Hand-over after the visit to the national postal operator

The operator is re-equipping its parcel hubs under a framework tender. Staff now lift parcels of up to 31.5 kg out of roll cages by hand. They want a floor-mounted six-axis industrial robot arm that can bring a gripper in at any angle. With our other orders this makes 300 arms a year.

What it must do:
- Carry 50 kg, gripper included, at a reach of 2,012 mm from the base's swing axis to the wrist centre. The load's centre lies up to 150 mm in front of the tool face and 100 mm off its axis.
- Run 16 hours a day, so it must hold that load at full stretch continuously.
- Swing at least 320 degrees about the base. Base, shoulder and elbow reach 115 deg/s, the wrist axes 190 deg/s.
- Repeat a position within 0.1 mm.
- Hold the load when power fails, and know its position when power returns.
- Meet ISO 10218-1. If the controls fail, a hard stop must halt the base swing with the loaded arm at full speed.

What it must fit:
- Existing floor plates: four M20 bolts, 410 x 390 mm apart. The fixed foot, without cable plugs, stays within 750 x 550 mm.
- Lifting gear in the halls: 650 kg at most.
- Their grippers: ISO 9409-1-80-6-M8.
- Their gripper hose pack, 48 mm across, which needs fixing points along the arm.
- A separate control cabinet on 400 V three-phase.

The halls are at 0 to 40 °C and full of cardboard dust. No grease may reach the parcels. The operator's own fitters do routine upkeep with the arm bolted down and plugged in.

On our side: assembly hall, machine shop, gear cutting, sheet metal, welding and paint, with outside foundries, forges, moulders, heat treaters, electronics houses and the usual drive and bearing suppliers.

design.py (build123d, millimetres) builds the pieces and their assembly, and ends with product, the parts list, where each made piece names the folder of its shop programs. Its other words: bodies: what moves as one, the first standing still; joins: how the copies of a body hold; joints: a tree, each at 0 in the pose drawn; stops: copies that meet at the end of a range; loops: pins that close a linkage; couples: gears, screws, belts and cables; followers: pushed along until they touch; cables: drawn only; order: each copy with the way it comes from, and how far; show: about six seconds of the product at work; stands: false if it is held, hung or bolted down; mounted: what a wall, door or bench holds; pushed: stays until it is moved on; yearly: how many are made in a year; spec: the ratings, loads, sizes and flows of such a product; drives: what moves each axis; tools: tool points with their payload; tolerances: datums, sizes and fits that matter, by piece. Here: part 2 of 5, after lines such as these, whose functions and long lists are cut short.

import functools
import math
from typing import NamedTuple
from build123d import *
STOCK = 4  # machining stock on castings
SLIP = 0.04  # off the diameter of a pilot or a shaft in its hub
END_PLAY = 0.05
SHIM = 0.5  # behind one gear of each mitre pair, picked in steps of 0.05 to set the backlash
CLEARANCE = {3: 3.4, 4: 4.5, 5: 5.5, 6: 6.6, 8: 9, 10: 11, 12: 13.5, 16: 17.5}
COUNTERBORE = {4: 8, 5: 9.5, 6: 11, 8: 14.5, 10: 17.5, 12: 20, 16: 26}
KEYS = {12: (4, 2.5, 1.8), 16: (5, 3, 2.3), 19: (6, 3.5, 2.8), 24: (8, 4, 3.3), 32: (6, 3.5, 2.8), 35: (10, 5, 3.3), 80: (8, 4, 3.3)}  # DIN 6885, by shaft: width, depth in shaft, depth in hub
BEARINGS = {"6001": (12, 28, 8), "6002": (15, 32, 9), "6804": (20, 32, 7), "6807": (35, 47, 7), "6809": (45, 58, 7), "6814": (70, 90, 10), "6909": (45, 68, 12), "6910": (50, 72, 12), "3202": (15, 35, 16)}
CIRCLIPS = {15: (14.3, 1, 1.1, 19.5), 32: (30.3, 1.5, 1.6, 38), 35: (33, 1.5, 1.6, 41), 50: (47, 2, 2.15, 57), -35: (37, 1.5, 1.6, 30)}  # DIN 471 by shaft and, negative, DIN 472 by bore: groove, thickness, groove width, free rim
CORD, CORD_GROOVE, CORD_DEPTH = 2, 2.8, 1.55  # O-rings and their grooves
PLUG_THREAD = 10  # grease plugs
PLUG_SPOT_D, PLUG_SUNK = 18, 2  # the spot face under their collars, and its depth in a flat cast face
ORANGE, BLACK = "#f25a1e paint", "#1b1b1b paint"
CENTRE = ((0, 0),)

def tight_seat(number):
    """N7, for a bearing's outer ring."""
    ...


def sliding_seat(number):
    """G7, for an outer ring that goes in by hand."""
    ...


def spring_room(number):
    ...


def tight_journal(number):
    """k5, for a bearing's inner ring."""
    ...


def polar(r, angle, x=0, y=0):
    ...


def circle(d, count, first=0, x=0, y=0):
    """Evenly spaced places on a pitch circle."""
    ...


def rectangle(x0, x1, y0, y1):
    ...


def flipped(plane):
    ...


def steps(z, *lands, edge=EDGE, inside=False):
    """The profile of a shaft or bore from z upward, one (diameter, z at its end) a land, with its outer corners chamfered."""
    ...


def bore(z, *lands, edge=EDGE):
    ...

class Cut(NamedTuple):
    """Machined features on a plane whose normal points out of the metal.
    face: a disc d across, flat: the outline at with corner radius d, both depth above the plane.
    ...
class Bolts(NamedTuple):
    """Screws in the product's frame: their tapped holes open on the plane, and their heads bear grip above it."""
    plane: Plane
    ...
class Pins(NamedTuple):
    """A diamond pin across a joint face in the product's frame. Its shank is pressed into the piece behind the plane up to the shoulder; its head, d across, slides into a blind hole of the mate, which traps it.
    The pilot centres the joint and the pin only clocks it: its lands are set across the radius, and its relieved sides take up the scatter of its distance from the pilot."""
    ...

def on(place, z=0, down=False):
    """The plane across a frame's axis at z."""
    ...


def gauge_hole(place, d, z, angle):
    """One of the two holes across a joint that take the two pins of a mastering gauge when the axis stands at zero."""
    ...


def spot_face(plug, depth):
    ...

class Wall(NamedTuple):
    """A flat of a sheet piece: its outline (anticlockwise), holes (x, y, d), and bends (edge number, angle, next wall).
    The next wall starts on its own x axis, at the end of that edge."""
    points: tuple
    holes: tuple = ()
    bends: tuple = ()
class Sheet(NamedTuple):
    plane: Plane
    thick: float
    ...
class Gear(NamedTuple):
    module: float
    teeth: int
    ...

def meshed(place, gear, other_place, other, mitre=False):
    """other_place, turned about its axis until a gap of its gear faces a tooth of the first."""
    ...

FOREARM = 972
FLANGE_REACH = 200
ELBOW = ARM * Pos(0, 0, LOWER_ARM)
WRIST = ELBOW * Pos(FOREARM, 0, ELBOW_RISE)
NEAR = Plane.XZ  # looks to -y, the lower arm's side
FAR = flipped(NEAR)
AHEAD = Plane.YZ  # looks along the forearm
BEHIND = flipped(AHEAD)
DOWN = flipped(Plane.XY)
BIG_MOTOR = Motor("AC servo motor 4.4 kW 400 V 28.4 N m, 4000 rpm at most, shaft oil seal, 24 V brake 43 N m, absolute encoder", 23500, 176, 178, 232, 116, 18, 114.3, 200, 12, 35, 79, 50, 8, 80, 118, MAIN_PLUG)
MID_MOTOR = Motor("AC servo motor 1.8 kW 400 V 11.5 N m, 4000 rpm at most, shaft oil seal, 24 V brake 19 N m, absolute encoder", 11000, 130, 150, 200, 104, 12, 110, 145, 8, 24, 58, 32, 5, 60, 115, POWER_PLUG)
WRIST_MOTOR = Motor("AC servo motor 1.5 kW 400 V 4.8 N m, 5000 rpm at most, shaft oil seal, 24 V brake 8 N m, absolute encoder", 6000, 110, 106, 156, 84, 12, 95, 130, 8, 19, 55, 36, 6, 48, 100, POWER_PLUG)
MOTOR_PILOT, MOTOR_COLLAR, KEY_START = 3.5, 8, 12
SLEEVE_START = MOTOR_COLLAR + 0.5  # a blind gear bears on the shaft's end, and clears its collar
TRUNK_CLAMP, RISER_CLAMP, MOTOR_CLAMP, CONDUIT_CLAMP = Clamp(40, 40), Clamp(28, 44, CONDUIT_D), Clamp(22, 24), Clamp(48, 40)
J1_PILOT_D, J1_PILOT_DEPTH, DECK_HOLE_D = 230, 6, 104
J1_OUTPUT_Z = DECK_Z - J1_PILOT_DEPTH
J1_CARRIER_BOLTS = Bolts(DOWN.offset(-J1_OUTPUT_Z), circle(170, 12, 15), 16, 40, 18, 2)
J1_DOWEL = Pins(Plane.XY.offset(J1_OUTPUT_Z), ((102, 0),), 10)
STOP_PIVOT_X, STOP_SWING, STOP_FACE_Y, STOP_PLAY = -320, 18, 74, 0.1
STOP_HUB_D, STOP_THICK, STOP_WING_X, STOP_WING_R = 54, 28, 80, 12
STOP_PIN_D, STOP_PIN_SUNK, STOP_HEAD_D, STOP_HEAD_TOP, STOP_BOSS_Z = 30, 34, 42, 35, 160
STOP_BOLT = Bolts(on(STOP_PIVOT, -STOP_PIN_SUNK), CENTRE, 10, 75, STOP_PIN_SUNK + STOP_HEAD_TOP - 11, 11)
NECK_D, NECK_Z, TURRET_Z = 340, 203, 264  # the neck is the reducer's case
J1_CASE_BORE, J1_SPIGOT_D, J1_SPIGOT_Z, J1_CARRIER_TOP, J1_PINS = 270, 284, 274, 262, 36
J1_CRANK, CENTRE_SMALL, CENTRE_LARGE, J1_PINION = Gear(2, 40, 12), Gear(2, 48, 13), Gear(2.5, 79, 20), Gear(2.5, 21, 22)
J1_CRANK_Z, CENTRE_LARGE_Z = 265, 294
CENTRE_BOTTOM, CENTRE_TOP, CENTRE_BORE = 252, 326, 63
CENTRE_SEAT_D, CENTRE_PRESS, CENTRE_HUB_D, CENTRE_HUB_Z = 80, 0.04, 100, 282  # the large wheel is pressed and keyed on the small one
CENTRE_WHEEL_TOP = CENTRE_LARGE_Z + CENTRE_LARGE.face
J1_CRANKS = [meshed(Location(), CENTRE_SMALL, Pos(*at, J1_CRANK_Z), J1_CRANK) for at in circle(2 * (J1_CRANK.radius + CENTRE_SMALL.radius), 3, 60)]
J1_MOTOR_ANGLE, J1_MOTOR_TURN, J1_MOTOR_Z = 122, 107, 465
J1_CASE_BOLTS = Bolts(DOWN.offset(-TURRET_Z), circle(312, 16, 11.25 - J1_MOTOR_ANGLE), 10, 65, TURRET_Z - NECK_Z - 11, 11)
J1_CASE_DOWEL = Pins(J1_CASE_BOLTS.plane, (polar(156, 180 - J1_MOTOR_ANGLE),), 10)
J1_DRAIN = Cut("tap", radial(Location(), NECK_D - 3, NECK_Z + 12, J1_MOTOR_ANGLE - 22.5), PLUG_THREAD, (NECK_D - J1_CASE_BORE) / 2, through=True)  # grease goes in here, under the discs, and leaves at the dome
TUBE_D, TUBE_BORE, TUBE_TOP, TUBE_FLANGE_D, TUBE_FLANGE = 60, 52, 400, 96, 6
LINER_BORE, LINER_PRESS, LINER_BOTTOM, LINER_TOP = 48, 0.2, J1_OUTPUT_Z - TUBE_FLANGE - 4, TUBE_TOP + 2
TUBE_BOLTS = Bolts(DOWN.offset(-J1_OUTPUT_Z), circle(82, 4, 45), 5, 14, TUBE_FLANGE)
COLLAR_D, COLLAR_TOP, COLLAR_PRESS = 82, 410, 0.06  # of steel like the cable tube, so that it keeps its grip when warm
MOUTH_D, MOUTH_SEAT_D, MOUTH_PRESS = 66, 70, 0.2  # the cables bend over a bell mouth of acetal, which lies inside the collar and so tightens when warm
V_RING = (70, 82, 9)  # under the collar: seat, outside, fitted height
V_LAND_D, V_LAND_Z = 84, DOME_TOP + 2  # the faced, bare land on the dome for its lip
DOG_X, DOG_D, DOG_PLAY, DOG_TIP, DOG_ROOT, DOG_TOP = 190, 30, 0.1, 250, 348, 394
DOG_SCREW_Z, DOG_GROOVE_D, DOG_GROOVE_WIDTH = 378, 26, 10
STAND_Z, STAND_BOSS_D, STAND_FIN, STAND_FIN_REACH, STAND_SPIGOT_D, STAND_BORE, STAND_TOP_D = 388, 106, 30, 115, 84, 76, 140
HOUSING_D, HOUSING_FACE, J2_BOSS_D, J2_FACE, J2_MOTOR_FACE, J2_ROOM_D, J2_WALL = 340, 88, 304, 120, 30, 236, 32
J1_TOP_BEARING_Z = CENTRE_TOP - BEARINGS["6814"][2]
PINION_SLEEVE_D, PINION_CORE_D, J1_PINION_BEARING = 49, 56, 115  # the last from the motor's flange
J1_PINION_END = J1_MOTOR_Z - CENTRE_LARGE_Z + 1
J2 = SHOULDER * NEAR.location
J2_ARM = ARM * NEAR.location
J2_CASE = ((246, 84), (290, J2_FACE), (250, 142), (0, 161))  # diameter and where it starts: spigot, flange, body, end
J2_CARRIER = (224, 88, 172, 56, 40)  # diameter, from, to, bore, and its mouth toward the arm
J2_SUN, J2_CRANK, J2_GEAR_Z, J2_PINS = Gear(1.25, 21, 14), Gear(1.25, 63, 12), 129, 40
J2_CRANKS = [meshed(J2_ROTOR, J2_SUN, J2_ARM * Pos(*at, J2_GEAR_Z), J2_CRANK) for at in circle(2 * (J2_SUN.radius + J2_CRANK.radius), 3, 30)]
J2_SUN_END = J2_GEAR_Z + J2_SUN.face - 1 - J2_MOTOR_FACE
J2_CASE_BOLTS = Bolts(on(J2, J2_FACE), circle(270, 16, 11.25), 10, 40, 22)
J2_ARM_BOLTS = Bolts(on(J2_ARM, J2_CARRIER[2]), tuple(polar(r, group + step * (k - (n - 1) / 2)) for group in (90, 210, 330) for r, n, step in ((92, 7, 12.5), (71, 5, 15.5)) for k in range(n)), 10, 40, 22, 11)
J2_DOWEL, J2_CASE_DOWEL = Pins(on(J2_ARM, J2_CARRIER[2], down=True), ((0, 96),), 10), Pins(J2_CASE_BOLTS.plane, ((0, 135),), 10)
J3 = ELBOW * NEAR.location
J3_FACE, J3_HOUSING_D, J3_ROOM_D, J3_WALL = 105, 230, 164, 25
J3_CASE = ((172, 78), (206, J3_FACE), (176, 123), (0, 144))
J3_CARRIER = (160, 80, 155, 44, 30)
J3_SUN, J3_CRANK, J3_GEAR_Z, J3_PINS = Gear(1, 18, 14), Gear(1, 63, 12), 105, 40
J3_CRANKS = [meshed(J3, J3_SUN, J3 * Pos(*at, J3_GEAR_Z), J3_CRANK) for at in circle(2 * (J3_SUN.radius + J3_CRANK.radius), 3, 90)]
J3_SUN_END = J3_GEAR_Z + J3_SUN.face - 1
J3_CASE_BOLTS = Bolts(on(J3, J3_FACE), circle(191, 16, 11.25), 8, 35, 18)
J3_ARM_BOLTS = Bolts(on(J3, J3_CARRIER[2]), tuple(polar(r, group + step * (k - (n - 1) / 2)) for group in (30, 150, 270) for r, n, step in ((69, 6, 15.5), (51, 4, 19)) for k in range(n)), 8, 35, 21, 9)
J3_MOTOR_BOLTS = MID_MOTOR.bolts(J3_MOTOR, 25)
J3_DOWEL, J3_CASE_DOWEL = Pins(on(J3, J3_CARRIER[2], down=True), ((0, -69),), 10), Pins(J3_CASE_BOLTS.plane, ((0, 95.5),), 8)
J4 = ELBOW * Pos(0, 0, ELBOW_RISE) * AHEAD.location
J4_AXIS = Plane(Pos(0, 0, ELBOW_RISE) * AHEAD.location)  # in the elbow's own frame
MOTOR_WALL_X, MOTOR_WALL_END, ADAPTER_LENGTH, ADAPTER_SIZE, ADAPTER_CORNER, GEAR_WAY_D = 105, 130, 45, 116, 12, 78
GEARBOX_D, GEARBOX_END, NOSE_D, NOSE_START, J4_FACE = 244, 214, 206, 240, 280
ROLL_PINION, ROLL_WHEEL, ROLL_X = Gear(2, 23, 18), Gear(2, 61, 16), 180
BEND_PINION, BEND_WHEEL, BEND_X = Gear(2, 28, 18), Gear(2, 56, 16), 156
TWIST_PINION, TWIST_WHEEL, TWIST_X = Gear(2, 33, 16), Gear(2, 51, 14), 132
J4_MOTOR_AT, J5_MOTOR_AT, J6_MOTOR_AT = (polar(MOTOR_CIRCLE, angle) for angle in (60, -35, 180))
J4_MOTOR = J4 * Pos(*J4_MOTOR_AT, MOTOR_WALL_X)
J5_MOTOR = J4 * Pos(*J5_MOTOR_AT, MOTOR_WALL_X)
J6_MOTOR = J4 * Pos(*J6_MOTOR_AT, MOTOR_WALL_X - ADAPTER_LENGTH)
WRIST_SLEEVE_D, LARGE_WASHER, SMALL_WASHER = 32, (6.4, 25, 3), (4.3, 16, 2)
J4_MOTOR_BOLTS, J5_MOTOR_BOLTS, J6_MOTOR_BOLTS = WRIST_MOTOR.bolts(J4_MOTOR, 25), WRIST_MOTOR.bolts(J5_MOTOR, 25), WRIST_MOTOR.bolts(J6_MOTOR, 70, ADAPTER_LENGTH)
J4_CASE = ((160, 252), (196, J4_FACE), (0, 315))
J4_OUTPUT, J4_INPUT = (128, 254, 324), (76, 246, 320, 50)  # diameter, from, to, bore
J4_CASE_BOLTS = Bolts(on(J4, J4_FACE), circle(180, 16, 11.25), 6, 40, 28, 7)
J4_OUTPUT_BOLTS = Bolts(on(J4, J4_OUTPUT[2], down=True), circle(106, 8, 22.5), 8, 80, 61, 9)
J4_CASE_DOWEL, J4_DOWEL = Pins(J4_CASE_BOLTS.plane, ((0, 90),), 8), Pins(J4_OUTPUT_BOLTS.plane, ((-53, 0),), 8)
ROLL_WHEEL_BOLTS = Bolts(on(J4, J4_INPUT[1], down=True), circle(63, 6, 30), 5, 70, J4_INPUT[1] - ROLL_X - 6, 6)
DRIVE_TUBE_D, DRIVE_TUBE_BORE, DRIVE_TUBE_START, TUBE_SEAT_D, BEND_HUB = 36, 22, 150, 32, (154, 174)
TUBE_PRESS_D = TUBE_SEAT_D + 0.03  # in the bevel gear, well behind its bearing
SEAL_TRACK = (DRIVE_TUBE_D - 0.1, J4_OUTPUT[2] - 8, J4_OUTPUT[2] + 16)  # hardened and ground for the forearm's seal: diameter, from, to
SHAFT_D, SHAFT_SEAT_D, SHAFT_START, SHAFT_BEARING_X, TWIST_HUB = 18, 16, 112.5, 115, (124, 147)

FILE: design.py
GUARD_SIDE = 150
BOSS_BAY, WEB_BAY = (138, 178, 244, 274, 60, 124), [(*polar(80, angle), 24) for angle in (6, 44)]  # where the cores lighten the heavy corners
GUARD_BOSS, GUARD_FOOT = (124, 192, 238, 294), (122, 169, 26)
EYE = ((122, 310), (232, 296), (232, 352), (214, 372), (122, 372))
EYE_THICK, EYE_HOLES = 16, ((148, 348, 24), (200, 348, 14))
GUARD_THICK, POST_THICK = 3, 5
GUARD_BOLTS = Bolts(on(J3, GUARD_SIDE), ((144, 253), (180, 253), GUARD_FOOT[:2]), 6, 16, GUARD_THICK, head="ISO7380")
POST_BOLTS = Bolts(on(J3, GUARD_SIDE), ((136, 279), (165, 279)), 6, 16, POST_THICK, head="ISO7380")
GUARD_EDGE, GUARD_FACET = ((151, 87), (237, 236)), 12  # its wing turns in by two bends, with a facet between them
GUARD_WING = Wall(((0, 0), (172, 0), (172, 14), (86, 18), (97, 86), (37, 86), (20, 69), (-25, 64), (-37, 27), (-26, 12), (0, 7)), ((66, 78, 6), (-15, 54, 6)))
GUARD = Sheet(NEAR.offset(GUARD_SIDE), GUARD_THICK, Wall(
    (*GUARD_EDGE, (214, 251), (206, 251), (189, 229), (187, 264), (133, 264), (133, 182), (108, 176), (103, 163), (117, 111)),
    (*((x, z, 6.6) for x, z in GUARD_BOLTS.at), (137, 107, 6)), ((0, -15, Wall(rectangle(0, 172, 0, GUARD_FACET), (), ((2, -15, GUARD_WING),))),)))
POST_TOP = 316
POST = Sheet(NEAR.offset(GUARD_SIDE), POST_THICK, Wall(rectangle(126, 176, 268, POST_TOP), tuple((x, z, 6.6) for x, z in POST_BOLTS.at), ((2, -90, Wall(rectangle(0, 50, 0, 60))),)))
SHELF_Z = POST_TOP + 2 * POST_THICK
SHELF_X, SHELF_SIDES, SHELF_LIP = (122, 236), (-147, -83), 12
SHELF_BOLTS = Bolts(on(ELBOW, SHELF_Z), ((150, -130), (150, -100)), 5, 8, GUARD_THICK, head="ISO7380")
HOOD_SCREWS, HOOD_SCREW_Z = (132, 226), SHELF_Z + 13
SHELF = Sheet(Plane.XY.offset(SHELF_Z), GUARD_THICK, Wall(
    rectangle(*SHELF_X, *SHELF_SIDES), tuple((x, y, 5.5) for x, y in SHELF_BOLTS.at),
    tuple((edge, 90, Wall(rectangle(0, SHELF_X[1] - SHELF_X[0], 0, SHELF_LIP + 2))) for edge in (0, 2))))
HOOD_X, HOOD_TOP, HOOD_THICK = (110, 236), 374, 3
HOOD_SIDES = (SHELF_SIDES[0] - GUARD_THICK + 2 * HOOD_THICK, SHELF_SIDES[1] + GUARD_THICK - 2 * HOOD_THICK)
HOOD_LENGTH, HOOD_DEEP = HOOD_X[1] - HOOD_X[0], HOOD_TOP - 2 * HOOD_THICK - SHELF_Z - 7
HOOD_CHEEK = ((0, 0), (HOOD_LENGTH, 0), (HOOD_LENGTH, 3), (HOOD_LENGTH + 42, 42), (HOOD_LENGTH + 24, 64), (HOOD_LENGTH + 4, HOOD_DEEP), (0, HOOD_DEEP))
HOOD = Sheet(Plane.XY.offset(HOOD_TOP - HOOD_THICK), HOOD_THICK, Wall(
    rectangle(*HOOD_X, *HOOD_SIDES), (),
    ((0, -90, Wall(tuple((HOOD_LENGTH - x, y) for x, y in HOOD_CHEEK[::-1]))), (2, -90, Wall(rectangle(0, HOOD_LENGTH, 0, HOOD_DEEP))))))
HOOD_NEAR_BOLTS = Bolts(on(J3, GUARD_THICK - SHELF_SIDES[0]), tuple((x, HOOD_SCREW_Z) for x in HOOD_SCREWS), 4, 8, GUARD_THICK, head="ISO7380")
HOOD_FAR_BOLTS = Bolts(on(J3, -GUARD_THICK - SHELF_SIDES[1], down=True), tuple((x, -HOOD_SCREW_Z) for x in HOOD_SCREWS), 4, 8, GUARD_THICK, head="ISO7380")
ELBOW_CLAMP = ELBOW * Pos(-120, RISER_CLAMP.radius, -30) * Rot(0, 0, 180)
ELBOW_CLAMP_BOLT = RISER_CLAMP.bolt(ELBOW_CLAMP, 12)

ADAPTER_SEAL = Cut("ring", Plane.XY.offset(ADAPTER_LENGTH), WRIST_MOTOR.o_ring, CORD_DEPTH)
ADAPTER_CUTS = dict(seal=ADAPTER_SEAL, pilot=Cut("seat", DOWN, WRIST_MOTOR.pilot, MOTOR_PILOT + 1.5, inner=GEAR_WAY_D), way=Cut("seat", DOWN.offset(-MOTOR_PILOT - 1.5), GEAR_WAY_D, ADAPTER_LENGTH - 1.5, through=True),
                    holes=Cut("hole", DOWN, CLEARANCE[8], ADAPTER_LENGTH, J6_MOTOR_BOLTS.at, through=True))
MOTOR_WALL = flipped(J4_AXIS.offset(MOTOR_WALL_X))
MOTOR_SEATS = tuple((x, -y) for x, y in (J4_MOTOR_AT, J5_MOTOR_AT, J6_MOTOR_AT))
J3_GREASE = Cut("tap", FAR.offset(-PLUG_SUNK), PLUG_THREAD, J3_WALL - PLUG_SUNK, ((-76, 0), (0, -76)), through=True)
J4_GREASE = Cut("tap", MOTOR_WALL, PLUG_THREAD, MOTOR_WALL_END - MOTOR_WALL_X, ((-6, 46), (-31, -66)), through=True)
ELBOW_TOOLING = (Cut("hole", BEHIND.offset(-70), 9, 40, ((30, 62), (76, 62)), through=True), Cut("hole", AHEAD.offset(200), 9, 85, ((-118, 286),), through=True))
ELBOW_GAUGES = (gauge_hole(NEAR.location, J3_HOUSING_D, J3_FACE - 15, 180), gauge_hole(J4_AXIS.location, NOSE_D, J4_FACE - 20, 0))
ELBOW_JIG = (J3_GREASE._replace(plane=FAR, depth=J3_WALL), ELBOW_CLAMP_BOLT.tapped(ELBOW), *ELBOW_TOOLING, *(Cut("hole", NEAR.offset(EYE_THICK / 2 + 1), d, EYE_THICK + 2, ((x, z),), through=True) for x, z, d in EYE_HOLES))
ELBOW_CUTS = dict(
    j3_face=Cut("face", NEAR.offset(J3_FACE), J3_HOUSING_D + 2, STOCK, inner=J3_ROOM_D - 4),
    j3_seat=Cut("seat", NEAR.offset(J3_FACE), J3_CASE[0][0], J3_FACE - J3_CASE[0][1] + 2, inner=J3_ROOM_D - 4),
    j3_taps=J3_CASE_BOLTS.tapped(ELBOW), j3_dowel=J3_CASE_DOWEL.seat(ELBOW),
    guard_face=Cut("flat", NEAR.offset(GUARD_SIDE), 10, STOCK, rectangle(95, 205, 145, 305)),
    guard_taps=GUARD_BOLTS.tapped(ELBOW), post_taps=POST_BOLTS.tapped(ELBOW),
    j3_motor_face=Cut("flat", FAR, 9.5, STOCK, rectangle(-69, 69, -69, 69)),
    j3_motor_pilot=Cut("seat", FAR, MID_MOTOR.pilot, MOTOR_PILOT + 1.5, inner=66),
    j3_motor_taps=J3_MOTOR_BOLTS.tapped(ELBOW), j3_plug_faces=spot_face(J3_GREASE, PLUG_SUNK),
    j4_face=Cut("face", J4_AXIS.offset(J4_FACE), NOSE_D + 6, STOCK, inner=148),
    j4_seat=Cut("seat", J4_AXIS.offset(J4_FACE), J4_CASE[0][0], J4_FACE - J4_CASE[0][1] + 2, inner=148),
    j4_taps=J4_CASE_BOLTS.tapped(ELBOW), j4_dowel=J4_CASE_DOWEL.seat(ELBOW),
    motor_face=Cut("flat", MOTOR_WALL, 9.5, STOCK, ((-160, -150), (150, -150), (150, 108), (12.5, 108), (12.5, 61), (-160, 61))),
    motor_pilots=Cut("seat", MOTOR_WALL, WRIST_MOTOR.pilot, MOTOR_PILOT + 1.5, MOTOR_SEATS, GEAR_WAY_D - 4),
    shaft_bearing=Cut("seat", MOTOR_WALL, sliding_seat("6002"), TWIST_HUB[0] + spring_room("6002") - MOTOR_WALL_X),
    shaft_way=Cut("hole", MOTOR_WALL.offset(MOTOR_WALL_X - TWIST_HUB[0]), 27, MOTOR_WALL_END - TWIST_HUB[0], through=True),
    j4_motor_taps=J4_MOTOR_BOLTS.tapped(ELBOW), j5_motor_taps=J5_MOTOR_BOLTS.tapped(ELBOW), j6_motor_taps=J6_MOTOR_BOLTS.tapped(ELBOW), grease=J4_GREASE)

# ---------------------------------------------------------------- forearm and wrist, about the wrist's centre

J5 = WRIST * NEAR.location
J5_FAR = WRIST * FAR.location
J6 = WRIST * AHEAD.location
ROOT_D, ROOT_START, ROOT_END = 158, 320 - FOREARM, 400 - FOREARM
ARM_TUBE_D, ARM_TUBE_BORE = 98, 80
FIN_WIDTH, FIN_START, FIN_END, FIN_HIGH = 30, 362 - FOREARM, 545 - FOREARM, 86
STUDS, STUD_D, STUD_TOP = (573 - FOREARM, 755 - FOREARM), 40, 68
WAIST_START, WAIST_END, WAIST_HALF = -172, -130, 41
WEDGE_START, WEDGE_TOP, WEDGE_WIDTH = -166, -128, 20  # the rib that rises to the head's near face
HEAD_D, HEAD_NEAR, HEAD_FAR, HEAD_FRONT, HEAD_ROOM_D, HEAD_OPENING = 116, 58, 56, 46, 76, 75
STUB_END, CASE_FACE = 79, 62
# Lip seals shut the wrist's grease room where it turns: round the stub, the tube's bevel and the drive shaft. Each runs on a hardened, ground track
STUB_SEAL, BEVEL_SEAL, SHAFT_SEAL = (52, 68, 8), (45, 62, 7), (18, 28, 7)
# The stub's track is a ring. The support bearing is pressed on against it, at m6 so that it stays there, and its outer ring floats in a plain bore
SEAL_RING_START, SUPPORT_Y, SEAL_RING_PRESS, STUB_D = 61, 71, 0.04, BEARINGS["6809"][0] + 0.022
BEVEL_SEAL_END, SHAFT_SEAL_END = 62, 55  # their backs, from the apex
LARGE_MITRE, SMALL_MITRE, CROSS_GEAR = Gear(3, 22, 9), Gear(2.5, 18, 8), Gear(2, 25, 11)
TUBE_BEARING, TUBE_SOCKET, TUBE_HUB_END, INNER_BEARING, SMALL_HUB_END = 42, 57, 88, 29, 46  # from the apex
STEM_BEARING, STEM_SEAT, CROSS_GEAR_Y = 46, 62, 82
CROSS_END = CROSS_GEAR_Y + CROSS_GEAR.face
FRONT_APEX = 4 * CROSS_GEAR.radius
TUBE_BEVEL = J6
BEND_BEVEL = meshed(TUBE_BEVEL, LARGE_MITRE, J5_FAR, LARGE_MITRE, mitre=True)
REAR_STEM = meshed(J6, SMALL_MITRE, J5, SMALL_MITRE, mitre=True)
IDLER = meshed(REAR_STEM, CROSS_GEAR, WRIST * Pos(FRONT_APEX / 2, 0, 0) * NEAR.location, CROSS_GEAR)
FRONT_STEM = meshed(IDLER, CROSS_GEAR, WRIST * Pos(FRONT_APEX, 0, 0) * NEAR.location, CROSS_GEAR)
FLANGE_BEVEL = meshed(FRONT_STEM, SMALL_MITRE, WRIST * Pos(FRONT_APEX, 0, 0) * BEHIND.location, SMALL_MITRE, mitre=True)
RING_D, RING_BACK, RING_FACE = 240, 60, 80
J5_CASE = ((150, 62), (200, RING_FACE), (150, 94), (0, 122))
J5_CARRIER, J5_INPUT, BEND_STEM_END = (128, HEAD_NEAR, 124), (40, 56, 127), 106
J5_CASE_BOLTS = Bolts(on(J5, RING_FACE), circle(182, 12, 15), 6, 25, 14)
J5_CARRIER_BOLTS = Bolts(on(J5, HEAD_NEAR), circle(95, 10)[1:], 8, 70, 57, 9)
SEAL_WASHER = (8.7, 14, 1)  # under each of these heads, which lie in the side cover's grease
J5_CARRIER_HOLES = J5_CARRIER_BOLTS._replace(grip=J5_CARRIER_BOLTS.grip - SEAL_WASHER[2], sunk=J5_CARRIER_BOLTS.sunk + SEAL_WASHER[2])
J5_CASE_DOWEL, J5_DOWEL = Pins(J5_CASE_BOLTS.plane, ((-91, 0),), 8), Pins(J5_CARRIER_BOLTS.plane, circle(95, 1, 90), 8)
BEND_BEVEL_BOLT = Bolts(on(BEND_BEVEL, -BEND_STEM_END, down=True), CENTRE, 6, 35, J5_INPUT[2] + LARGE_WASHER[2] - BEND_STEM_END)
COVER = ((RING_D, RING_FACE), (RING_D, 96), (168, 128), (164, 135), (146, 138), (138, 160), (128, 165), (0, 165))
COVER_ROOM = ((208, RING_FACE - STOCK), (205, 101), (156, 123), (134, 131), (124, 158), (0, 158))
COVER_BOLTS = Bolts(on(J5, RING_FACE, down=True), tuple(polar(111, a) for a in (55, 100, 145, -55, -100, -145)), 4, 25, RING_FACE - RING_BACK - 2.5, 2.5)
SNOUT_D, SNOUT_BACK, SNOUT_BACK_HALF, SNOUT_CHAMFER_END, BAND_START, J6_FACE = 150, 62, 26, 90, 124, 148
RING_WEB = ((80, 80), (108, 74), (152, 40))  # from the ring to the snout, above the middle
SNOUT_GREASE = Cut("tap", DOWN.offset(SNOUT_D / 2 - 3), PLUG_THREAD, 20, ((FRONT_APEX + 4, 0),), through=True)
SNOUT_VENT = SNOUT_GREASE._replace(plane=Plane.XY.offset(SNOUT_D / 2 - 3))
# Grease goes in at the ring, through the side cover's room and the axis 5 reducer, and out at the forearm's head
RING_GREASE = Cut("tap", FAR.offset(-RING_BACK - 2), PLUG_THREAD, RING_FACE - RING_BACK - 2, ((0, 103),), through=True)
HEAD_GREASE = Cut("tap", DOWN.offset(HEAD_D / 2 - 4), PLUG_THREAD, (HEAD_D - HEAD_ROOM_D) / 2 - 3, through=True)
SNOUT_ROOM = (-52, 26, -54, 54, 86, 120)  # y, y, z, z, x, x
WRIST_JIG = Cut("tap", FAR.offset(-RING_BACK), 8, RING_FACE + STOCK - RING_BACK, tuple(polar(111, a) for a in (77, 122, 180, -122, -77)), through=True)  # for jacking the cover off, and for holding the body on the mill
J6_CASE = ((100, 128), (126, J6_FACE), (0, 171))
J6_OUTPUT = (88, 130, 175)
J6_CASE_BOLTS = Bolts(on(J6, J6_FACE), circle(114, 12, 15), 5, 30, 17, 6)
J6_CASE_DOWEL, FLANGE_DOWEL = Pins(J6_CASE_BOLTS.plane, ((0, 58),), 6), Pins(on(J6, J6_OUTPUT[2], down=True), ((21, 0),), 6)
FLANGE_D, FLANGE_BACK, FLANGE_STEP, FLANGE_FRONT_D, FLANGE_PILOT, FLANGE_PILOT_DEPTH, TOOL_CIRCLE = 118, 172, 188, 100, 50, 8, 80  # ISO 9409-1-80-6-M8
FLANGE_BOLTS = Bolts(on(J6, J6_OUTPUT[2]), circle(66, 12, 15), 6, 25, 17, 8)
TOOL_TAPS = Cut("tap", Plane.XY.offset(FLANGE_REACH), 8, 14, circle(TOOL_CIRCLE, 6, 30))
TOOL_DOWEL = Cut("dowel", Plane.XY.offset(FLANGE_REACH), 8, 10, circle(TOOL_CIRCLE, 1))
FLANGE_PIN_HOLE = Cut("dowel", Plane.XY.offset(FLANGE_REACH - FLANGE_PILOT_DEPTH), FLANGE_DOWEL.shank, FLANGE_REACH - FLANGE_PILOT_DEPTH - J6_OUTPUT[2], FLANGE_DOWEL.mate(J6).at, through=True)
FOREARM_GAUGES = (gauge_hole(AHEAD.location, ROOT_D, ROOT_START + 16, 0), gauge_hole(NEAR.location, HEAD_D, 20, 90))
WRIST_GAUGES = (gauge_hole(NEAR.location, RING_D, (RING_BACK + RING_FACE) / 2, 90), gauge_hole(AHEAD.location, SNOUT_D, (BAND_START + J6_FACE) / 2, 90))
FLANGE_GAUGE = gauge_hole(Location(), FLANGE_D, (FLANGE_BACK + FLANGE_STEP) / 2, 90)
CASE_FLOOR, CASE_TOP, CASE_BOSS_D, CASE_BOSS_END, LID_THICK, GEAR_ROOM_D = 81, 99, 52, 42, 3, 60
CASE_HALF = 45
CASE_OUTLINE = [(0, 0, CASE_HALF), (122, 12 - CASE_HALF, 12), (122, CASE_HALF - 12, 12)]
CASE_GREASE = [Cut("tap", side.offset(CASE_HALF), PLUG_THREAD, CASE_HALF - GEAR_ROOM_D / 2, ((FRONT_APEX / 4, way * (CASE_FLOOR + CASE_TOP) / 2),), through=True) for side, way in ((Plane.XY, 1), (DOWN, -1))]
CASE_BOLTS = Bolts(on(J5_FAR, CASE_FACE), ((79, 37), (123, 33), (123, -33), (79, -37)), 6, 40, 29, 8)
LID_BOLTS = Bolts(on(J5_FAR, CASE_TOP), ((-37, 0), (0, 37), (0, -37), (50, 37), (50, -37), (103, 38), (103, -38)), 4, 10, LID_THICK, head="ISO7380")
IDLER_PIN_FOOT, IDLER_BEARING = 75, 83
IDLER_BOLT = Bolts(on(IDLER, -IDLER_PIN_FOOT, down=True), CENTRE, 4, 25, IDLER_BEARING + BEARINGS["6001"][2] + SMALL_WASHER[2] - IDLER_PIN_FOOT, head="ISO7380")
STEM_END, SMALL_FRONT = CROSS_END - 0.5, -SMALL_MITRE.corner(1, small=True)[1]
REAR_STEM_BOLT, FRONT_STEM_BOLT = (Bolts(on(stem, -STEM_END, down=True), CENTRE, 4, 10, SMALL_WASHER[2] + 0.5, head="ISO7380") for stem in (REAR_STEM, FRONT_STEM))
SHAFT_BOLT, FLANGE_BEVEL_BOLT = (Bolts(on(bevel, -SMALL_FRONT - 0.5), CENTRE, 4, 10, SMALL_WASHER[2] + 0.5, head="ISO7380") for bevel in (J6, FLANGE_BEVEL))

FOREARM_END = BEHIND.offset(FOREARM - J4_OUTPUT[2])
FOREARM_SEAL = (36, 47, 7)
STUD_TAPS = Cut("tap", Plane.XY.offset(STUD_TOP), 8, 12, tuple((x, 0) for x in STUDS))
FOREARM_CUTS = dict(
    pilot=Cut("seat", BEHIND.offset(-ROOT_START), J4_OUTPUT[0], J4_OUTPUT[2] - FOREARM - ROOT_START, inner=36),
    seal=Cut("seat", FOREARM_END, FOREARM_SEAL[1], FOREARM_SEAL[2], inner=36),
    root_taps=J4_OUTPUT_BOLTS.tapped(WRIST), root_dowel=J4_DOWEL.seat(WRIST)._replace(kind="reamed"),
    front=Cut("face", AHEAD.offset(HEAD_FRONT), 150, STOCK),
    cap=Cut("seat", AHEAD.offset(HEAD_FRONT), HEAD_OPENING, HEAD_FRONT + TUBE_BEARING - 2, inner=56),
    bearing=Cut("seat", AHEAD.offset(2 - TUBE_BEARING), sliding_seat("6909"), BEARINGS["6909"][2] + 2, inner=56),
    bevel_seal=Cut("seat", AHEAD.offset(-TUBE_BEARING - BEARINGS["6909"][2]), BEVEL_SEAL[1], BEVEL_SEAL_END - TUBE_BEARING - BEARINGS["6909"][2], inner=50),
    near=Cut("face", NEAR.offset(HEAD_NEAR), HEAD_D + 6, STOCK, inner=60),
    opening=Cut("seat", NEAR.offset(HEAD_NEAR), HEAD_ROOM_D, HEAD_NEAR + 38, inner=60),
    head_taps=J5_CARRIER_BOLTS.tapped(WRIST), head_dowel=J5_DOWEL.seat(WRIST),
    plug_face=spot_face(HEAD_GREASE, 5), plug=HEAD_GREASE,
    stub_end=Cut("face", FAR.offset(STUB_END), 70, STOCK),
    stem_bearing=Cut("seat", FAR.offset(STUB_END), sliding_seat("3202"), STUB_END - STEM_BEARING),
    stem_way=Cut("hole", FAR.offset(STEM_BEARING), 25, STEM_BEARING - 36, through=True),
    clip=Cut("sink", FAR.offset(STEM_SEAT + CIRCLIPS[-35][2]), CIRCLIPS[-35][0], CIRCLIPS[-35][2], inner=35))
CASE_SEAL = Cut("ring", FAR.offset(CASE_FACE), 56, CORD_DEPTH, ((FRONT_APEX, 0),))
WRIST_CUTS = dict(
    ring=Cut("face", NEAR.offset(RING_FACE), 2 * J6_FACE + 30, STOCK, inner=130),
    seat=Cut("seat", NEAR.offset(RING_FACE), J5_CASE[0][0], RING_FACE - 56, inner=120),
    case_taps=J5_CASE_BOLTS.tapped(WRIST), case_dowel=J5_CASE_DOWEL.seat(WRIST),
    ring_plug_face=spot_face(RING_GREASE, 2), ring_plug=RING_GREASE,
    cover_holes=COVER_BOLTS.clear(WRIST), cover_sinks=COVER_BOLTS.sink(WRIST),
    far=Cut("flat", FAR.offset(CASE_FACE), 10, 16, rectangle(50, 165, -70, 70)),
    boss=Cut("seat", FAR.offset(CASE_FACE), CASE_BOSS_D, CASE_FACE - 10, ((FRONT_APEX, 0),)),
    case_seal=CASE_SEAL, gear_case_taps=CASE_BOLTS.tapped(WRIST),
    front=Cut("face", AHEAD.offset(J6_FACE), 240, STOCK + 2),
    spigot=Cut("seat", AHEAD.offset(J6_FACE), J6_CASE[0][0], J6_FACE - J6_CASE[0][1] + 1, inner=56),
    room=Cut("seat", AHEAD.offset(J6_CASE[0][1] - 1), 66, 52),
    front_taps=J6_CASE_BOLTS.tapped(WRIST), front_dowel=J6_CASE_DOWEL.seat(WRIST),
    plug_face=spot_face(SNOUT_GREASE, 7), plug=SNOUT_GREASE, vent_face=spot_face(SNOUT_VENT, 7), vent=SNOUT_VENT)
COVER_FACE = Cut("face", DOWN.offset(-RING_FACE), RING_D + 4, STOCK, inner=200)
GEAR_ROOM = [(0, 0, GEAR_ROOM_D / 2), (FRONT_APEX, 0, GEAR_ROOM_D / 2)]
CASE_CUTS = dict(
    stub_seal=Cut("seat", NEAR.offset(-CASE_FACE), STUB_SEAL[1], STUB_SEAL[2]),
    support=Cut("seat", NEAR.offset(-CASE_FACE - STUB_SEAL[2]), sliding_seat("6809"), CASE_FLOOR - CASE_FACE - STUB_SEAL[2], through=True),
    support_way=Cut("sink", FAR.offset(CASE_TOP), GEAR_ROOM_D + 2, CASE_TOP - CASE_FLOOR, inner=GEAR_ROOM_D),
    support_mouth=Cut("seat", FAR.offset(CASE_FLOOR), sliding_seat("6809"), CASE_FLOOR - SUPPORT_Y),
    stem_bearing=Cut("seat", FAR.offset(CASE_FLOOR), sliding_seat("3202"), CASE_FLOOR - STEM_BEARING, ((FRONT_APEX, 0),)),
    stem_way=Cut("hole", FAR.offset(STEM_BEARING), 25, STEM_BEARING - CASE_BOSS_END, ((FRONT_APEX, 0),), through=True),
    clip=FOREARM_CUTS["clip"]._replace(at=((FRONT_APEX, 0),)),
    pin=Cut("seat", FAR.offset(CASE_FLOOR), 12, CASE_FLOOR - IDLER_PIN_FOOT, ((FRONT_APEX / 2, 0),)),
    pin_tap=IDLER_BOLT.tapped(WRIST, through=IDLER_PIN_FOOT - CASE_FACE),
    holes=CASE_BOLTS.clear(WRIST), sinks=CASE_BOLTS.sink(WRIST), lid_taps=LID_BOLTS.tapped(WRIST))

# ---------------------------------------------------------------- turned pieces: outside and bore, all but the flange's outside


def blind_hub(motor, hole, end, *more):
    """The bore of a gear that sits over a motor's shaft: the seat, whose floor the end screw draws against the shaft, and the way for that screw."""
    return bore(SLEEVE_START, (motor.shaft, motor.shaft_length), (hole, end), *more)


def hob_room(outside, d, length):
    """An input gear's outside, with the end of its sleeve coned down to d to clear the hob."""
    return [*outside[:2], (outside[2][0], outside[3][1] - length), (d, outside[3][1]), *outside[4:]]


def run_out(shaft, start, width=4):
    """The groove (diameter, from, to) in which a blind keyway ends."""
    return shaft + 2 * KEYS[shaft][2] + 1, start, start + width


def clip_groove(d, face, way):
    """The groove (diameter, from, to) of a circlip that lies against a face."""
    return CIRCLIPS[d][0], *sorted((face, face + way * CIRCLIPS[d][2]))


def mitre(gear, *lands):
    """The outside of a mitre gear with its apex at the origin; lands: (diameter, distance of its back end from the apex), from the gear backward."""
    back = gear.corner(-1.6)
    ends = [-distance for _, distance in lands[::-1]]
    hub = steps(ends[0], *zip([d for d, _ in lands[::-1]], [*ends[1:], back[1]]), (back[0], 0))
    return [p for p in hub if p[1] <= back[1] and p[0] <= lands[0][0]] + [back, gear.corner(1), gear.corner(1, small=True)]


def wrist_pinion(gear, end):
    return steps(MOTOR_COLLAR, (WRIST_SLEEVE_D, end - gear.face), (gear.tip, end)), bore(MOTOR_COLLAR, (WRIST_MOTOR.shaft, end))


BIG_RUN_OUT = run_out(BIG_MOTOR.shaft, KEY_START + BIG_MOTOR.key_length + 3)
MID_RUN_OUT = run_out(MID_MOTOR.shaft, KEY_START + MID_MOTOR.key_length + 3)
TUBE_RUN_OUT = run_out(TUBE_SEAT_D, -TUBE_SOCKET - 3, 3)
STOP_PIN = (steps(-STOP_PIN_SUNK, (STOP_PIN_D - SLIP, STOP_THICK + 2 * STOP_PLAY), (STOP_HEAD_D, STOP_HEAD_TOP)),
            bore(-STOP_PIN_SUNK, (CLEARANCE[STOP_BOLT.d], STOP_HEAD_TOP - STOP_BOLT.sunk), (COUNTERBORE[STOP_BOLT.d], STOP_HEAD_TOP), edge=0))
CABLE_TUBE = steps(J1_OUTPUT_Z - TUBE_FLANGE, (TUBE_FLANGE_D, J1_OUTPUT_Z), (TUBE_D - SLIP, TUBE_TOP)), bore(J1_OUTPUT_Z - TUBE_FLANGE, (TUBE_BORE, TUBE_TOP), edge=1.2)
STOP_DOG, DOG_GROOVE = steps(DOG_TIP, (DOG_D - DOG_PLAY, DOG_TOP), edge=1), (DOG_GROOVE_D, DOG_SCREW_Z - DOG_GROOVE_WIDTH / 2, DOG_SCREW_Z + DOG_GROOVE_WIDTH / 2)
COLLAR_BORE = TUBE_D - SLIP - COLLAR_PRESS

TUBE_COLLAR = (steps(V_LAND_Z + 1.5, (V_RING[0], V_LAND_Z + V_RING[2]), (COLLAR_D, COLLAR_TOP), edge=1),
               bore(V_LAND_Z + 1.5, (COLLAR_BORE, TUBE_TOP), (TUBE_BORE + 2, LINER_TOP), (MOUTH_SEAT_D, COLLAR_TOP)))
BELL_MOUTH = (steps(LINER_TOP, (MOUTH_SEAT_D + MOUTH_PRESS, COLLAR_TOP)),
              [(LINER_BORE, LINER_TOP), (LINER_BORE, LINER_TOP + 1), (LINER_BORE + 2, COLLAR_TOP - 4), (LINER_BORE + 8, COLLAR_TOP - 1.5), (MOUTH_D, COLLAR_TOP)])
CENTRE_GEAR = (steps(CENTRE_BOTTOM, (tight_journal("6814"), J1_CARRIER_TOP), (76, J1_CRANK_Z - 1), (CENTRE_SMALL.tip, J1_CRANK_Z - 1 + CENTRE_SMALL.face), (88, CENTRE_HUB_Z),
                     (CENTRE_SEAT_D + CENTRE_PRESS, CENTRE_WHEEL_TOP), (76, J1_TOP_BEARING_Z), (tight_journal("6814"), CENTRE_TOP)), bore(CENTRE_BOTTOM, (CENTRE_BORE, CENTRE_TOP)))
CENTRE_WHEEL = steps(CENTRE_HUB_Z, (CENTRE_HUB_D, CENTRE_LARGE_Z), (CENTRE_LARGE.tip, CENTRE_WHEEL_TOP)), bore(CENTRE_HUB_Z, (CENTRE_SEAT_D, CENTRE_WHEEL_TOP))
SWING_PINION = (steps(SLEEVE_START, (PINION_SLEEVE_D, J1_PINION_BEARING - 6), (tight_journal("6910"), J1_PINION_BEARING + 12), (56, J1_PINION_BEARING + 18), (44, J1_PINION_END - J1_PINION.face), (J1_PINION.tip, J1_PINION_END)),
                blind_hub(BIG_MOTOR, 9, J1_PINION_END - 9, (14.5, J1_PINION_END)))
SHOULDER_GEAR = hob_room(steps(SLEEVE_START, (PINION_SLEEVE_D, J2_SUN_END - J2_SUN.face - 16), (22, J2_SUN_END - J2_SUN.face), (J2_SUN.tip, J2_SUN_END)), 35, 5), blind_hub(BIG_MOTOR, 9, J2_SUN_END)
ELBOW_GEAR = steps(SLEEVE_START, (38, J3_SUN_END - J3_SUN.face - 22), (15, J3_SUN_END - J3_SUN.face), (J3_SUN.tip, J3_SUN_END)), blind_hub(MID_MOTOR, 5.5, J3_SUN_END)
STAND_HEIGHT = J1_MOTOR_Z - STAND_Z
STAND_TURNED = (steps(0, (2 * STAND_FIN_REACH + 10, STAND_HEIGHT), (STAND_SPIGOT_D - SLIP, STAND_HEIGHT + 6)), bore(0, (BIG_MOTOR.pilot, MOTOR_PILOT + 1.5), (STAND_BORE, STAND_HEIGHT + 6)))
ROLL_WHEEL_SHAPE = (steps(ROLL_X, (ROLL_WHEEL.tip, ROLL_X + ROLL_WHEEL.face), (J4_INPUT[0], J4_INPUT[1]), (J4_INPUT[3] - SLIP, J4_INPUT[1] + 5)),
                    bore(ROLL_X, (sliding_seat("6807"), ROLL_X + BEARINGS["6807"][2] + spring_room("6807")), (42, J4_INPUT[1] + 5)))
BEND_WHEEL_SHAPE = steps(BEND_HUB[0], (48, BEND_X), (BEND_WHEEL.tip, BEND_X + BEND_WHEEL.face), (48, BEND_HUB[1] - END_PLAY)), bore(BEND_HUB[0], (TUBE_SEAT_D, BEND_HUB[1] - END_PLAY))
TWIST_WHEEL_SHAPE = steps(TWIST_HUB[0] + END_PLAY, (25, TWIST_X), (TWIST_WHEEL.tip, TWIST_X + TWIST_WHEEL.face), (28, TWIST_HUB[1] - END_PLAY)), bore(TWIST_HUB[0] + END_PLAY, (SHAFT_SEAT_D, TWIST_HUB[1] - END_PLAY), edge=0.3)
TUBE_CLIPS = clip_groove(TUBE_SEAT_D, BEND_HUB[0] - END_PLAY, -1), clip_groove(35, ROLL_X, -1)
SHAFT_CLIP = clip_groove(15, SHAFT_BEARING_X, -1)
TUBE_PRESS_END = FOREARM - TUBE_SOCKET - 6
DRIVE_TUBE = (steps(DRIVE_TUBE_START, (TUBE_SEAT_D - SLIP, BEND_HUB[1]), (tight_journal("6807"), ROLL_X + BEARINGS["6807"][2]), (DRIVE_TUBE_D, SEAL_TRACK[1]), SEAL_TRACK[::2],
                    (DRIVE_TUBE_D, FOREARM - TUBE_HUB_END), (TUBE_PRESS_D, TUBE_PRESS_END), (TUBE_SEAT_D - SLIP, FOREARM - TUBE_SOCKET - 0.5), edge=0.25),
              bore(DRIVE_TUBE_START, (DRIVE_TUBE_BORE, FOREARM - TUBE_SOCKET - 0.5), edge=0))
SHAFT_TRACK = (SHAFT_D - 0.1, FOREARM - SHAFT_SEAL_END - 3, FOREARM - SMALL_HUB_END - 1.5)
DRIVE_SHAFT = steps(SHAFT_START, (tight_journal("6002"), TWIST_HUB[0]), (SHAFT_SEAT_D - SLIP, TWIST_HUB[1]), (SHAFT_D, SHAFT_TRACK[1]), SHAFT_TRACK[::2],
                    (SHAFT_D, FOREARM - SMALL_HUB_END), (12 - SLIP, FOREARM - SMALL_FRONT - 0.5), edge=0.3)
SEAL_RING = steps(SEAL_RING_START, (STUB_SEAL[0], SUPPORT_Y), edge=1), bore(SEAL_RING_START, (STUB_D - SEAL_RING_PRESS, SUPPORT_Y))
# Its hub ends in a cone that opens the seal's lip
TUBE_BEVEL_SHAPE = ([(BEVEL_SEAL[0] - 2.5, -TUBE_HUB_END), (tight_journal("6909"), 3 - TUBE_HUB_END), *mitre(LARGE_MITRE, (52, TUBE_BEARING), (tight_journal("6909"), TUBE_HUB_END))[2:]],
                    bore(-TUBE_HUB_END, (TUBE_SEAT_D, -TUBE_SOCKET), (24, -SHAFT_SEAL_END), (SHAFT_SEAL[1], -INNER_BEARING - 7), (sliding_seat("6804"), -INNER_BEARING + 1.5),
                         (44, LARGE_MITRE.corner(1, small=True)[1]), edge=0.3))
BEND_BEVEL_SHAPE = mitre(LARGE_MITRE, (28, J5_INPUT[1] - SHIM), (19 - SLIP, BEND_STEM_END))
SMALL_BEVEL_SHAPE = mitre(SMALL_MITRE, (23.5, INNER_BEARING), (tight_journal("6804"), SMALL_HUB_END)), bore(-SMALL_HUB_END, (12, -SMALL_FRONT), edge=0.3)
STEM_BEVEL_SHAPE = mitre(SMALL_MITRE, (20, STEM_BEARING - SHIM), (tight_journal("3202"), STEM_SEAT - 0.3), (12 - SLIP, STEM_END))
CROSS_GEAR_SHAPE = steps(-CROSS_END, (CROSS_GEAR.tip, -CROSS_GEAR_Y), (21, -STEM_SEAT)), bore(-CROSS_END, (12, -STEM_SEAT), edge=0.3)
IDLER_SHAPE = steps(-CROSS_END, (CROSS_GEAR.tip, -CROSS_GEAR_Y)), bore(-CROSS_END, (24, -IDLER_BEARING - 8), (tight_seat("6001"), -CROSS_GEAR_Y), edge=0.3)
IDLER_PIN = steps(-IDLER_BEARING - 7.8, (12 - SLIP, -IDLER_BEARING), (16, -CASE_FLOOR), (12 - SLIP, -IDLER_PIN_FOOT - 0.3), edge=0.3), bore(-IDLER_BEARING - 7.8, (4.5, -IDLER_PIN_FOOT - 0.3), edge=0)
TOOL_FLANGE = (steps(FLANGE_BACK, (FLANGE_D, FLANGE_STEP), (FLANGE_FRONT_D, FLANGE_REACH), edge=1),
               bore(FLANGE_BACK, (J6_OUTPUT[0], J6_OUTPUT[2]), (30, FLANGE_REACH - FLANGE_PILOT_DEPTH), (FLANGE_PILOT, FLANGE_REACH)))
# shaft, from, to
TUBE_KEYS = (TUBE_SEAT_D, BEND_HUB[0] + 1, BEND_HUB[1] - 1), (TUBE_SEAT_D, FOREARM - TUBE_HUB_END + 2, FOREARM - TUBE_HUB_END + 20)
BEVEL_KEY_LENGTH = 28  # 81 MPa on the flank at the peak torque of axis 6
SHAFT_KEYS = (SHAFT_SEAT_D, TWIST_HUB[0] + 3, TWIST_HUB[0] + 21), (12, FOREARM - SMALL_HUB_END + 1, FOREARM - SMALL_HUB_END + 1 + BEVEL_KEY_LENGTH)
STEM_KEY, FLANGE_KEY = (12, -STEM_SEAT - 1 - BEVEL_KEY_LENGTH, -STEM_SEAT - 1), (12, 1 - SMALL_HUB_END, 1 - SMALL_HUB_END + BEVEL_KEY_LENGTH)
BEND_KEY, CENTRE_KEY = (19, -J5_INPUT[1] - 39, -J5_INPUT[1] - 3), (CENTRE_SEAT_D, CENTRE_HUB_Z + 2, CENTRE_WHEEL_TOP - 2)

# ---------------------------------------------------------------- bought reducers, their sizes

RUNNING = 0.1  # on the diameter, between the parts of a unit


class Turned(NamedTuple):
    """A round part of a bought unit."""
    bought: str
    grams: int
    outside: list
    inside: list
    cuts: tuple = ()
    finish: str = "steel"


class Crank(NamedTuple):
    """A reducer's crankshaft with its spur gear, which starts at z = 0."""
    gear: Gear
    journal: int
    start: int
    end: int
    grams: int

    def rooms(self, place, cranks, z, face):
        """Its journals' bores, open to the carrier's face, and the gear's pocket."""
        at = centres(place, cranks)
        return (Cut("hole", Plane.XY.offset(face), self.journal + RUNNING, face - z - self.start + END_PLAY, at),
                Cut("hole", Plane.XY.offset(z + self.gear.face + END_PLAY), self.gear.tip + 4, self.gear.face + 2 * END_PLAY, at))


def centres(place, cranks):
    return tuple(tuple((place.inverse() * crank).position)[:2] for crank in cranks)


def seal_groove(z, ring, down=False, at=CENTRE):
    """The face groove of an O-ring with that bore."""
    return Cut("ring", on(Location(), z, down), ring, CORD_DEPTH, at)


def carrier_bore(carrier):
    _, start, end, d, mouth = carrier
    return bore(start, (d, end - 10), (mouth, end))


def case_outside(case):
    """Spigot, flange and body of a reducer's case."""
    return steps(case[0][1], *((d - SLIP * (k == 0), end) for k, ((d, _), (_, end)) in enumerate(zip(case, case[1:]))))


def ringed(d, start, end, ring, low, high, play=0):
    """A bore with a ring standing in it; with play, the part that runs in that bore."""
    return steps(start, (d, low - play), (ring, high + play), (d, end), edge=0)


# axis: the unit, and its rated torque in N m
REDUCERS = {1: ("hollow cycloidal reducer, 36 pins", 2900), 2: ("cycloidal reducer 121:1", 3100), 3: ("cycloidal reducer 141:1", 1400),
            4: ("hollow cycloidal reducer 32:1", 400), 5: ("cycloidal reducer 35:1", 400), 6: ("cycloidal reducer 33:1", 200)}
J1_UNIT, J2_UNIT, J3_UNIT, J4_UNIT, J5_UNIT, J6_UNIT = (f"{unit}, {torque} N m" for unit, torque in REDUCERS.values())
J1_CRANKSHAFT, J2_CRANKSHAFT, J3_CRANKSHAFT = Crank(J1_CRANK, 30, -32, 12, 640), Crank(J2_CRANK, 28, -36, 27, 700), Crank(J3_CRANK, 20, -21, 33, 390)
J1_RING, J2_RING, J3_RING = (250, 222, 244), (189, 111, 143), (149, 93, 123)  # pin rings: diameter, from, to
J4_RING, J5_RING, J6_RING = (120, 275, 300), (116, 80, 104), (80, 138, 154)
J4_CAM, J5_CAM, J6_CAM = (88, 280, 296), (64, 82, 102), (44, 150, 164)  # on the input shafts
J6_SHAFT, J6_RECESS = (24, FRONT_APEX + SMALL_HUB_END, 170), 34
J1_CASE_SEAL, TUBE_SEAL = seal_groove(TURRET_Z, 290), seal_groove(J1_OUTPUT_Z, 66, True)
# Toward the lower arm, an O-ring rings each greased bore of a carrier, the middle one and those of the three cranks, so that every screw lies outside the grease
J2_CASE_SEAL, J2_ARM_SEAL, J2_CRANK_SEALS = seal_groove(J2_FACE, 250, True), seal_groove(J2_CARRIER[2], 46), seal_groove(J2_CARRIER[2], 38, at=centres(J2_ARM, J2_CRANKS))
J3_CASE_SEAL, J3_ARM_SEAL, J3_CRANK_SEALS = seal_groove(J3_FACE, 175, True), seal_groove(J3_CARRIER[2], 35), seal_groove(J3_CARRIER[2], 26, at=centres(J3, J3_CRANKS))
J4_CASE_SEAL, FOREARM_O_RING = seal_groove(J4_FACE, 165, True), seal_groove(J4_OUTPUT[2], 118)
J5_CASE_SEAL, HEAD_SEAL = seal_groove(RING_FACE, 160, True), seal_groove(HEAD_NEAR, 80, True)
J6_CASE_SEAL = seal_groove(J6_FACE, 103, True)


def runner(d, start, end, ring):
    return ringed(d - SLIP, start, end, ring[0] - RUNNING, *ring[1:], END_PLAY)


def cam_room(d, start, end, cam):
    return ringed(d + RUNNING, start, end, cam[0] + RUNNING, *cam[1:], END_PLAY)


J1_CASE_PART = Turned(J1_UNIT, 16500, steps(NECK_Z, (NECK_D, TURRET_Z), (J1_SPIGOT_D - SLIP, J1_SPIGOT_Z)),
                      ringed(J1_CASE_BORE, NECK_Z, J1_CARRIER_TOP + END_PLAY, *J1_RING) + [(263, J1_CARRIER_TOP + END_PLAY), (263, J1_SPIGOT_Z)],
                      (*J1_CASE_BOLTS.holes(), J1_CASE_DOWEL.mate(), J1_CASE_SEAL, J1_DRAIN, spot_face(J1_DRAIN, 2)), ORANGE)
J1_CARRIER_PART = Turned(J1_UNIT, 24500, steps(J1_OUTPUT_Z, (J1_PILOT_D - SLIP, NECK_Z))[:-2] + [(J1_PILOT_D - SLIP, NECK_Z)] + runner(J1_CASE_BORE, NECK_Z, J1_CARRIER_TOP, J1_RING),
                         bore(J1_OUTPUT_Z, (TUBE_D, CENTRE_BOTTOM - 2), (84, CENTRE_BOTTOM), (sliding_seat("6814"), J1_CARRIER_TOP)),
                         (J1_CARRIER_BOLTS.tapped(), TUBE_BOLTS.tapped(), J1_DOWEL.mate(), TUBE_SEAL, J1_CRANKSHAFT.rooms(Location(), J1_CRANKS, J1_CRANK_Z, J1_CARRIER_TOP)[0]))
J2_CASE_PART = Turned(J2_UNIT, 9800, case_outside(J2_CASE), ringed(J2_CARRIER[0] + RUNNING, J2_CASE[0][1], J2_CASE[-1][1], *J2_RING), (J2_CASE_BOLTS.clear(J2), J2_CASE_DOWEL.mate(J2), J2_CASE_SEAL), "black paint")
J2_CARRIER_PART = Turned(J2_UNIT, 18000, runner(*J2_CARRIER[:3], J2_RING), carrier_bore(J2_CARRIER),
                         (J2_ARM_BOLTS.tapped(J2_ARM), J2_DOWEL.mate(J2_ARM), J2_ARM_SEAL, J2_CRANK_SEALS, *J2_CRANKSHAFT.rooms(J2_ARM, J2_CRANKS, J2_GEAR_Z, J2_CARRIER[2])))
J3_CASE_PART = Turned(J3_UNIT, 3700, case_outside(J3_CASE), ringed(J3_CARRIER[0] + RUNNING, J3_CASE[0][1], J3_CASE[-1][1], *J3_RING), (J3_CASE_BOLTS.clear(J3), J3_CASE_DOWEL.mate(J3), J3_CASE_SEAL), "black paint")
J3_CARRIER_PART = Turned(J3_UNIT, 8500, runner(*J3_CARRIER[:3], J3_RING), carrier_bore(J3_CARRIER),
                         (J3_ARM_BOLTS.tapped(J3), J3_DOWEL.mate(J3), J3_ARM_SEAL, J3_CRANK_SEALS, *J3_CRANKSHAFT.rooms(J3, J3_CRANKS, J3_GEAR_Z, J3_CARRIER[2])))
J4_CASE_PART = Turned(J4_UNIT, 6200, case_outside(J4_CASE), ringed(J4_OUTPUT[0] + RUNNING, J4_CASE[0][1], J4_CASE[-1][1], *J4_RING), (*J4_CASE_BOLTS.holes(J4), J4_CASE_DOWEL.mate(J4), J4_CASE_SEAL), ORANGE)
J4_OUTPUT_PART = Turned(J4_UNIT, 3700, runner(*J4_OUTPUT, J4_RING), cam_room(J4_INPUT[0], *J4_OUTPUT[1:], J4_CAM), (*J4_OUTPUT_BOLTS.holes(J4), J4_DOWEL.mate(J4), FOREARM_O_RING))
J4_INPUT_PART = Turned(J4_UNIT, 1600, ringed(*J4_INPUT[:3], *J4_CAM), bore(J4_INPUT[1], (J4_INPUT[3], J4_INPUT[2])), (ROLL_WHEEL_BOLTS.tapped(J4),))
J5_SHIELD = J5_CARRIER[2] + 0.5  # the case's end shield, which carries the input
J5_CASE_PART = Turned(J5_UNIT, 3900, case_outside(J5_CASE)[:-2] + [(J5_CASE[2][0], J5_CASE[-1][1]), (J5_CARRIER[0] + 10, J5_INPUT[2])],
                      ringed(J5_CARRIER[0] + RUNNING, J5_CASE[0][1], J5_SHIELD, *J5_RING) + [(J5_INPUT[0] + RUNNING, z) for z in (J5_SHIELD, J5_INPUT[2])],
                      (J5_CASE_BOLTS.clear(J5), J5_CASE_DOWEL.mate(J5), J5_CASE_SEAL, Cut("hole", Plane.XY.offset(J5_INPUT[2]), COUNTERBORE[8], J5_INPUT[2] - J5_SHIELD, J5_CARRIER_BOLTS.at)))
J5_CARRIER_PART = Turned(J5_UNIT, 4900, [(HEAD_ROOM_D - 1, HEAD_NEAR - 3), (HEAD_ROOM_D - SLIP, HEAD_NEAR - 2.5), (HEAD_ROOM_D - SLIP, HEAD_NEAR)] + runner(*J5_CARRIER, J5_RING),
                         cam_room(J5_INPUT[0], HEAD_NEAR - 3, J5_CARRIER[2], J5_CAM), (*J5_CARRIER_HOLES.holes(J5), J5_DOWEL.mate(J5), HEAD_SEAL))
J5_INPUT_PART = Turned(J5_UNIT, 800, ringed(*J5_INPUT, *J5_CAM), bore(J5_INPUT[1], (BEND_KEY[0], J5_INPUT[2])))
J6_CASE_PART = Turned(J6_UNIT, 1400, case_outside(J6_CASE), ringed(J6_OUTPUT[0] + RUNNING, J6_CASE[0][1], J6_CASE[-1][1], *J6_RING), (*J6_CASE_BOLTS.holes(J6), J6_CASE_DOWEL.mate(J6), J6_CASE_SEAL), ORANGE)
J6_OUTPUT_PART = Turned(J6_UNIT, 1600, runner(*J6_OUTPUT, J6_RING),
                        [(J6_RECESS, J6_OUTPUT[1]), (J6_RECESS, J6_SHAFT[1] + 1), *cam_room(J6_SHAFT[0], J6_SHAFT[1] + 1, J6_SHAFT[2] + 1, J6_CAM), (0, J6_SHAFT[2] + 1), (0, J6_OUTPUT[2])], (FLANGE_BOLTS.tapped(J6), FLANGE_DOWEL.mate(J6)))
J6_INPUT_PART = Turned(J6_UNIT, 270, [(d, FRONT_APEX - z) for d, z in ringed(*J6_SHAFT, *J6_CAM)[::-1]] + [(FLANGE_KEY[0] - SLIP, -SMALL_HUB_END), (FLANGE_KEY[0] - SLIP, -SMALL_FRONT - 0.5)], None,
                       (FLANGE_BEVEL_BOLT.tapped(FLANGE_BEVEL),))

# ---------------------------------------------------------------- where the bought parts sit

J5_STATOR, J4_STATOR, J6_STATOR = (place * Rot(0, 0, -90) for place in (J5_MOTOR, J4_MOTOR, J6_MOTOR))  # sockets to the far side
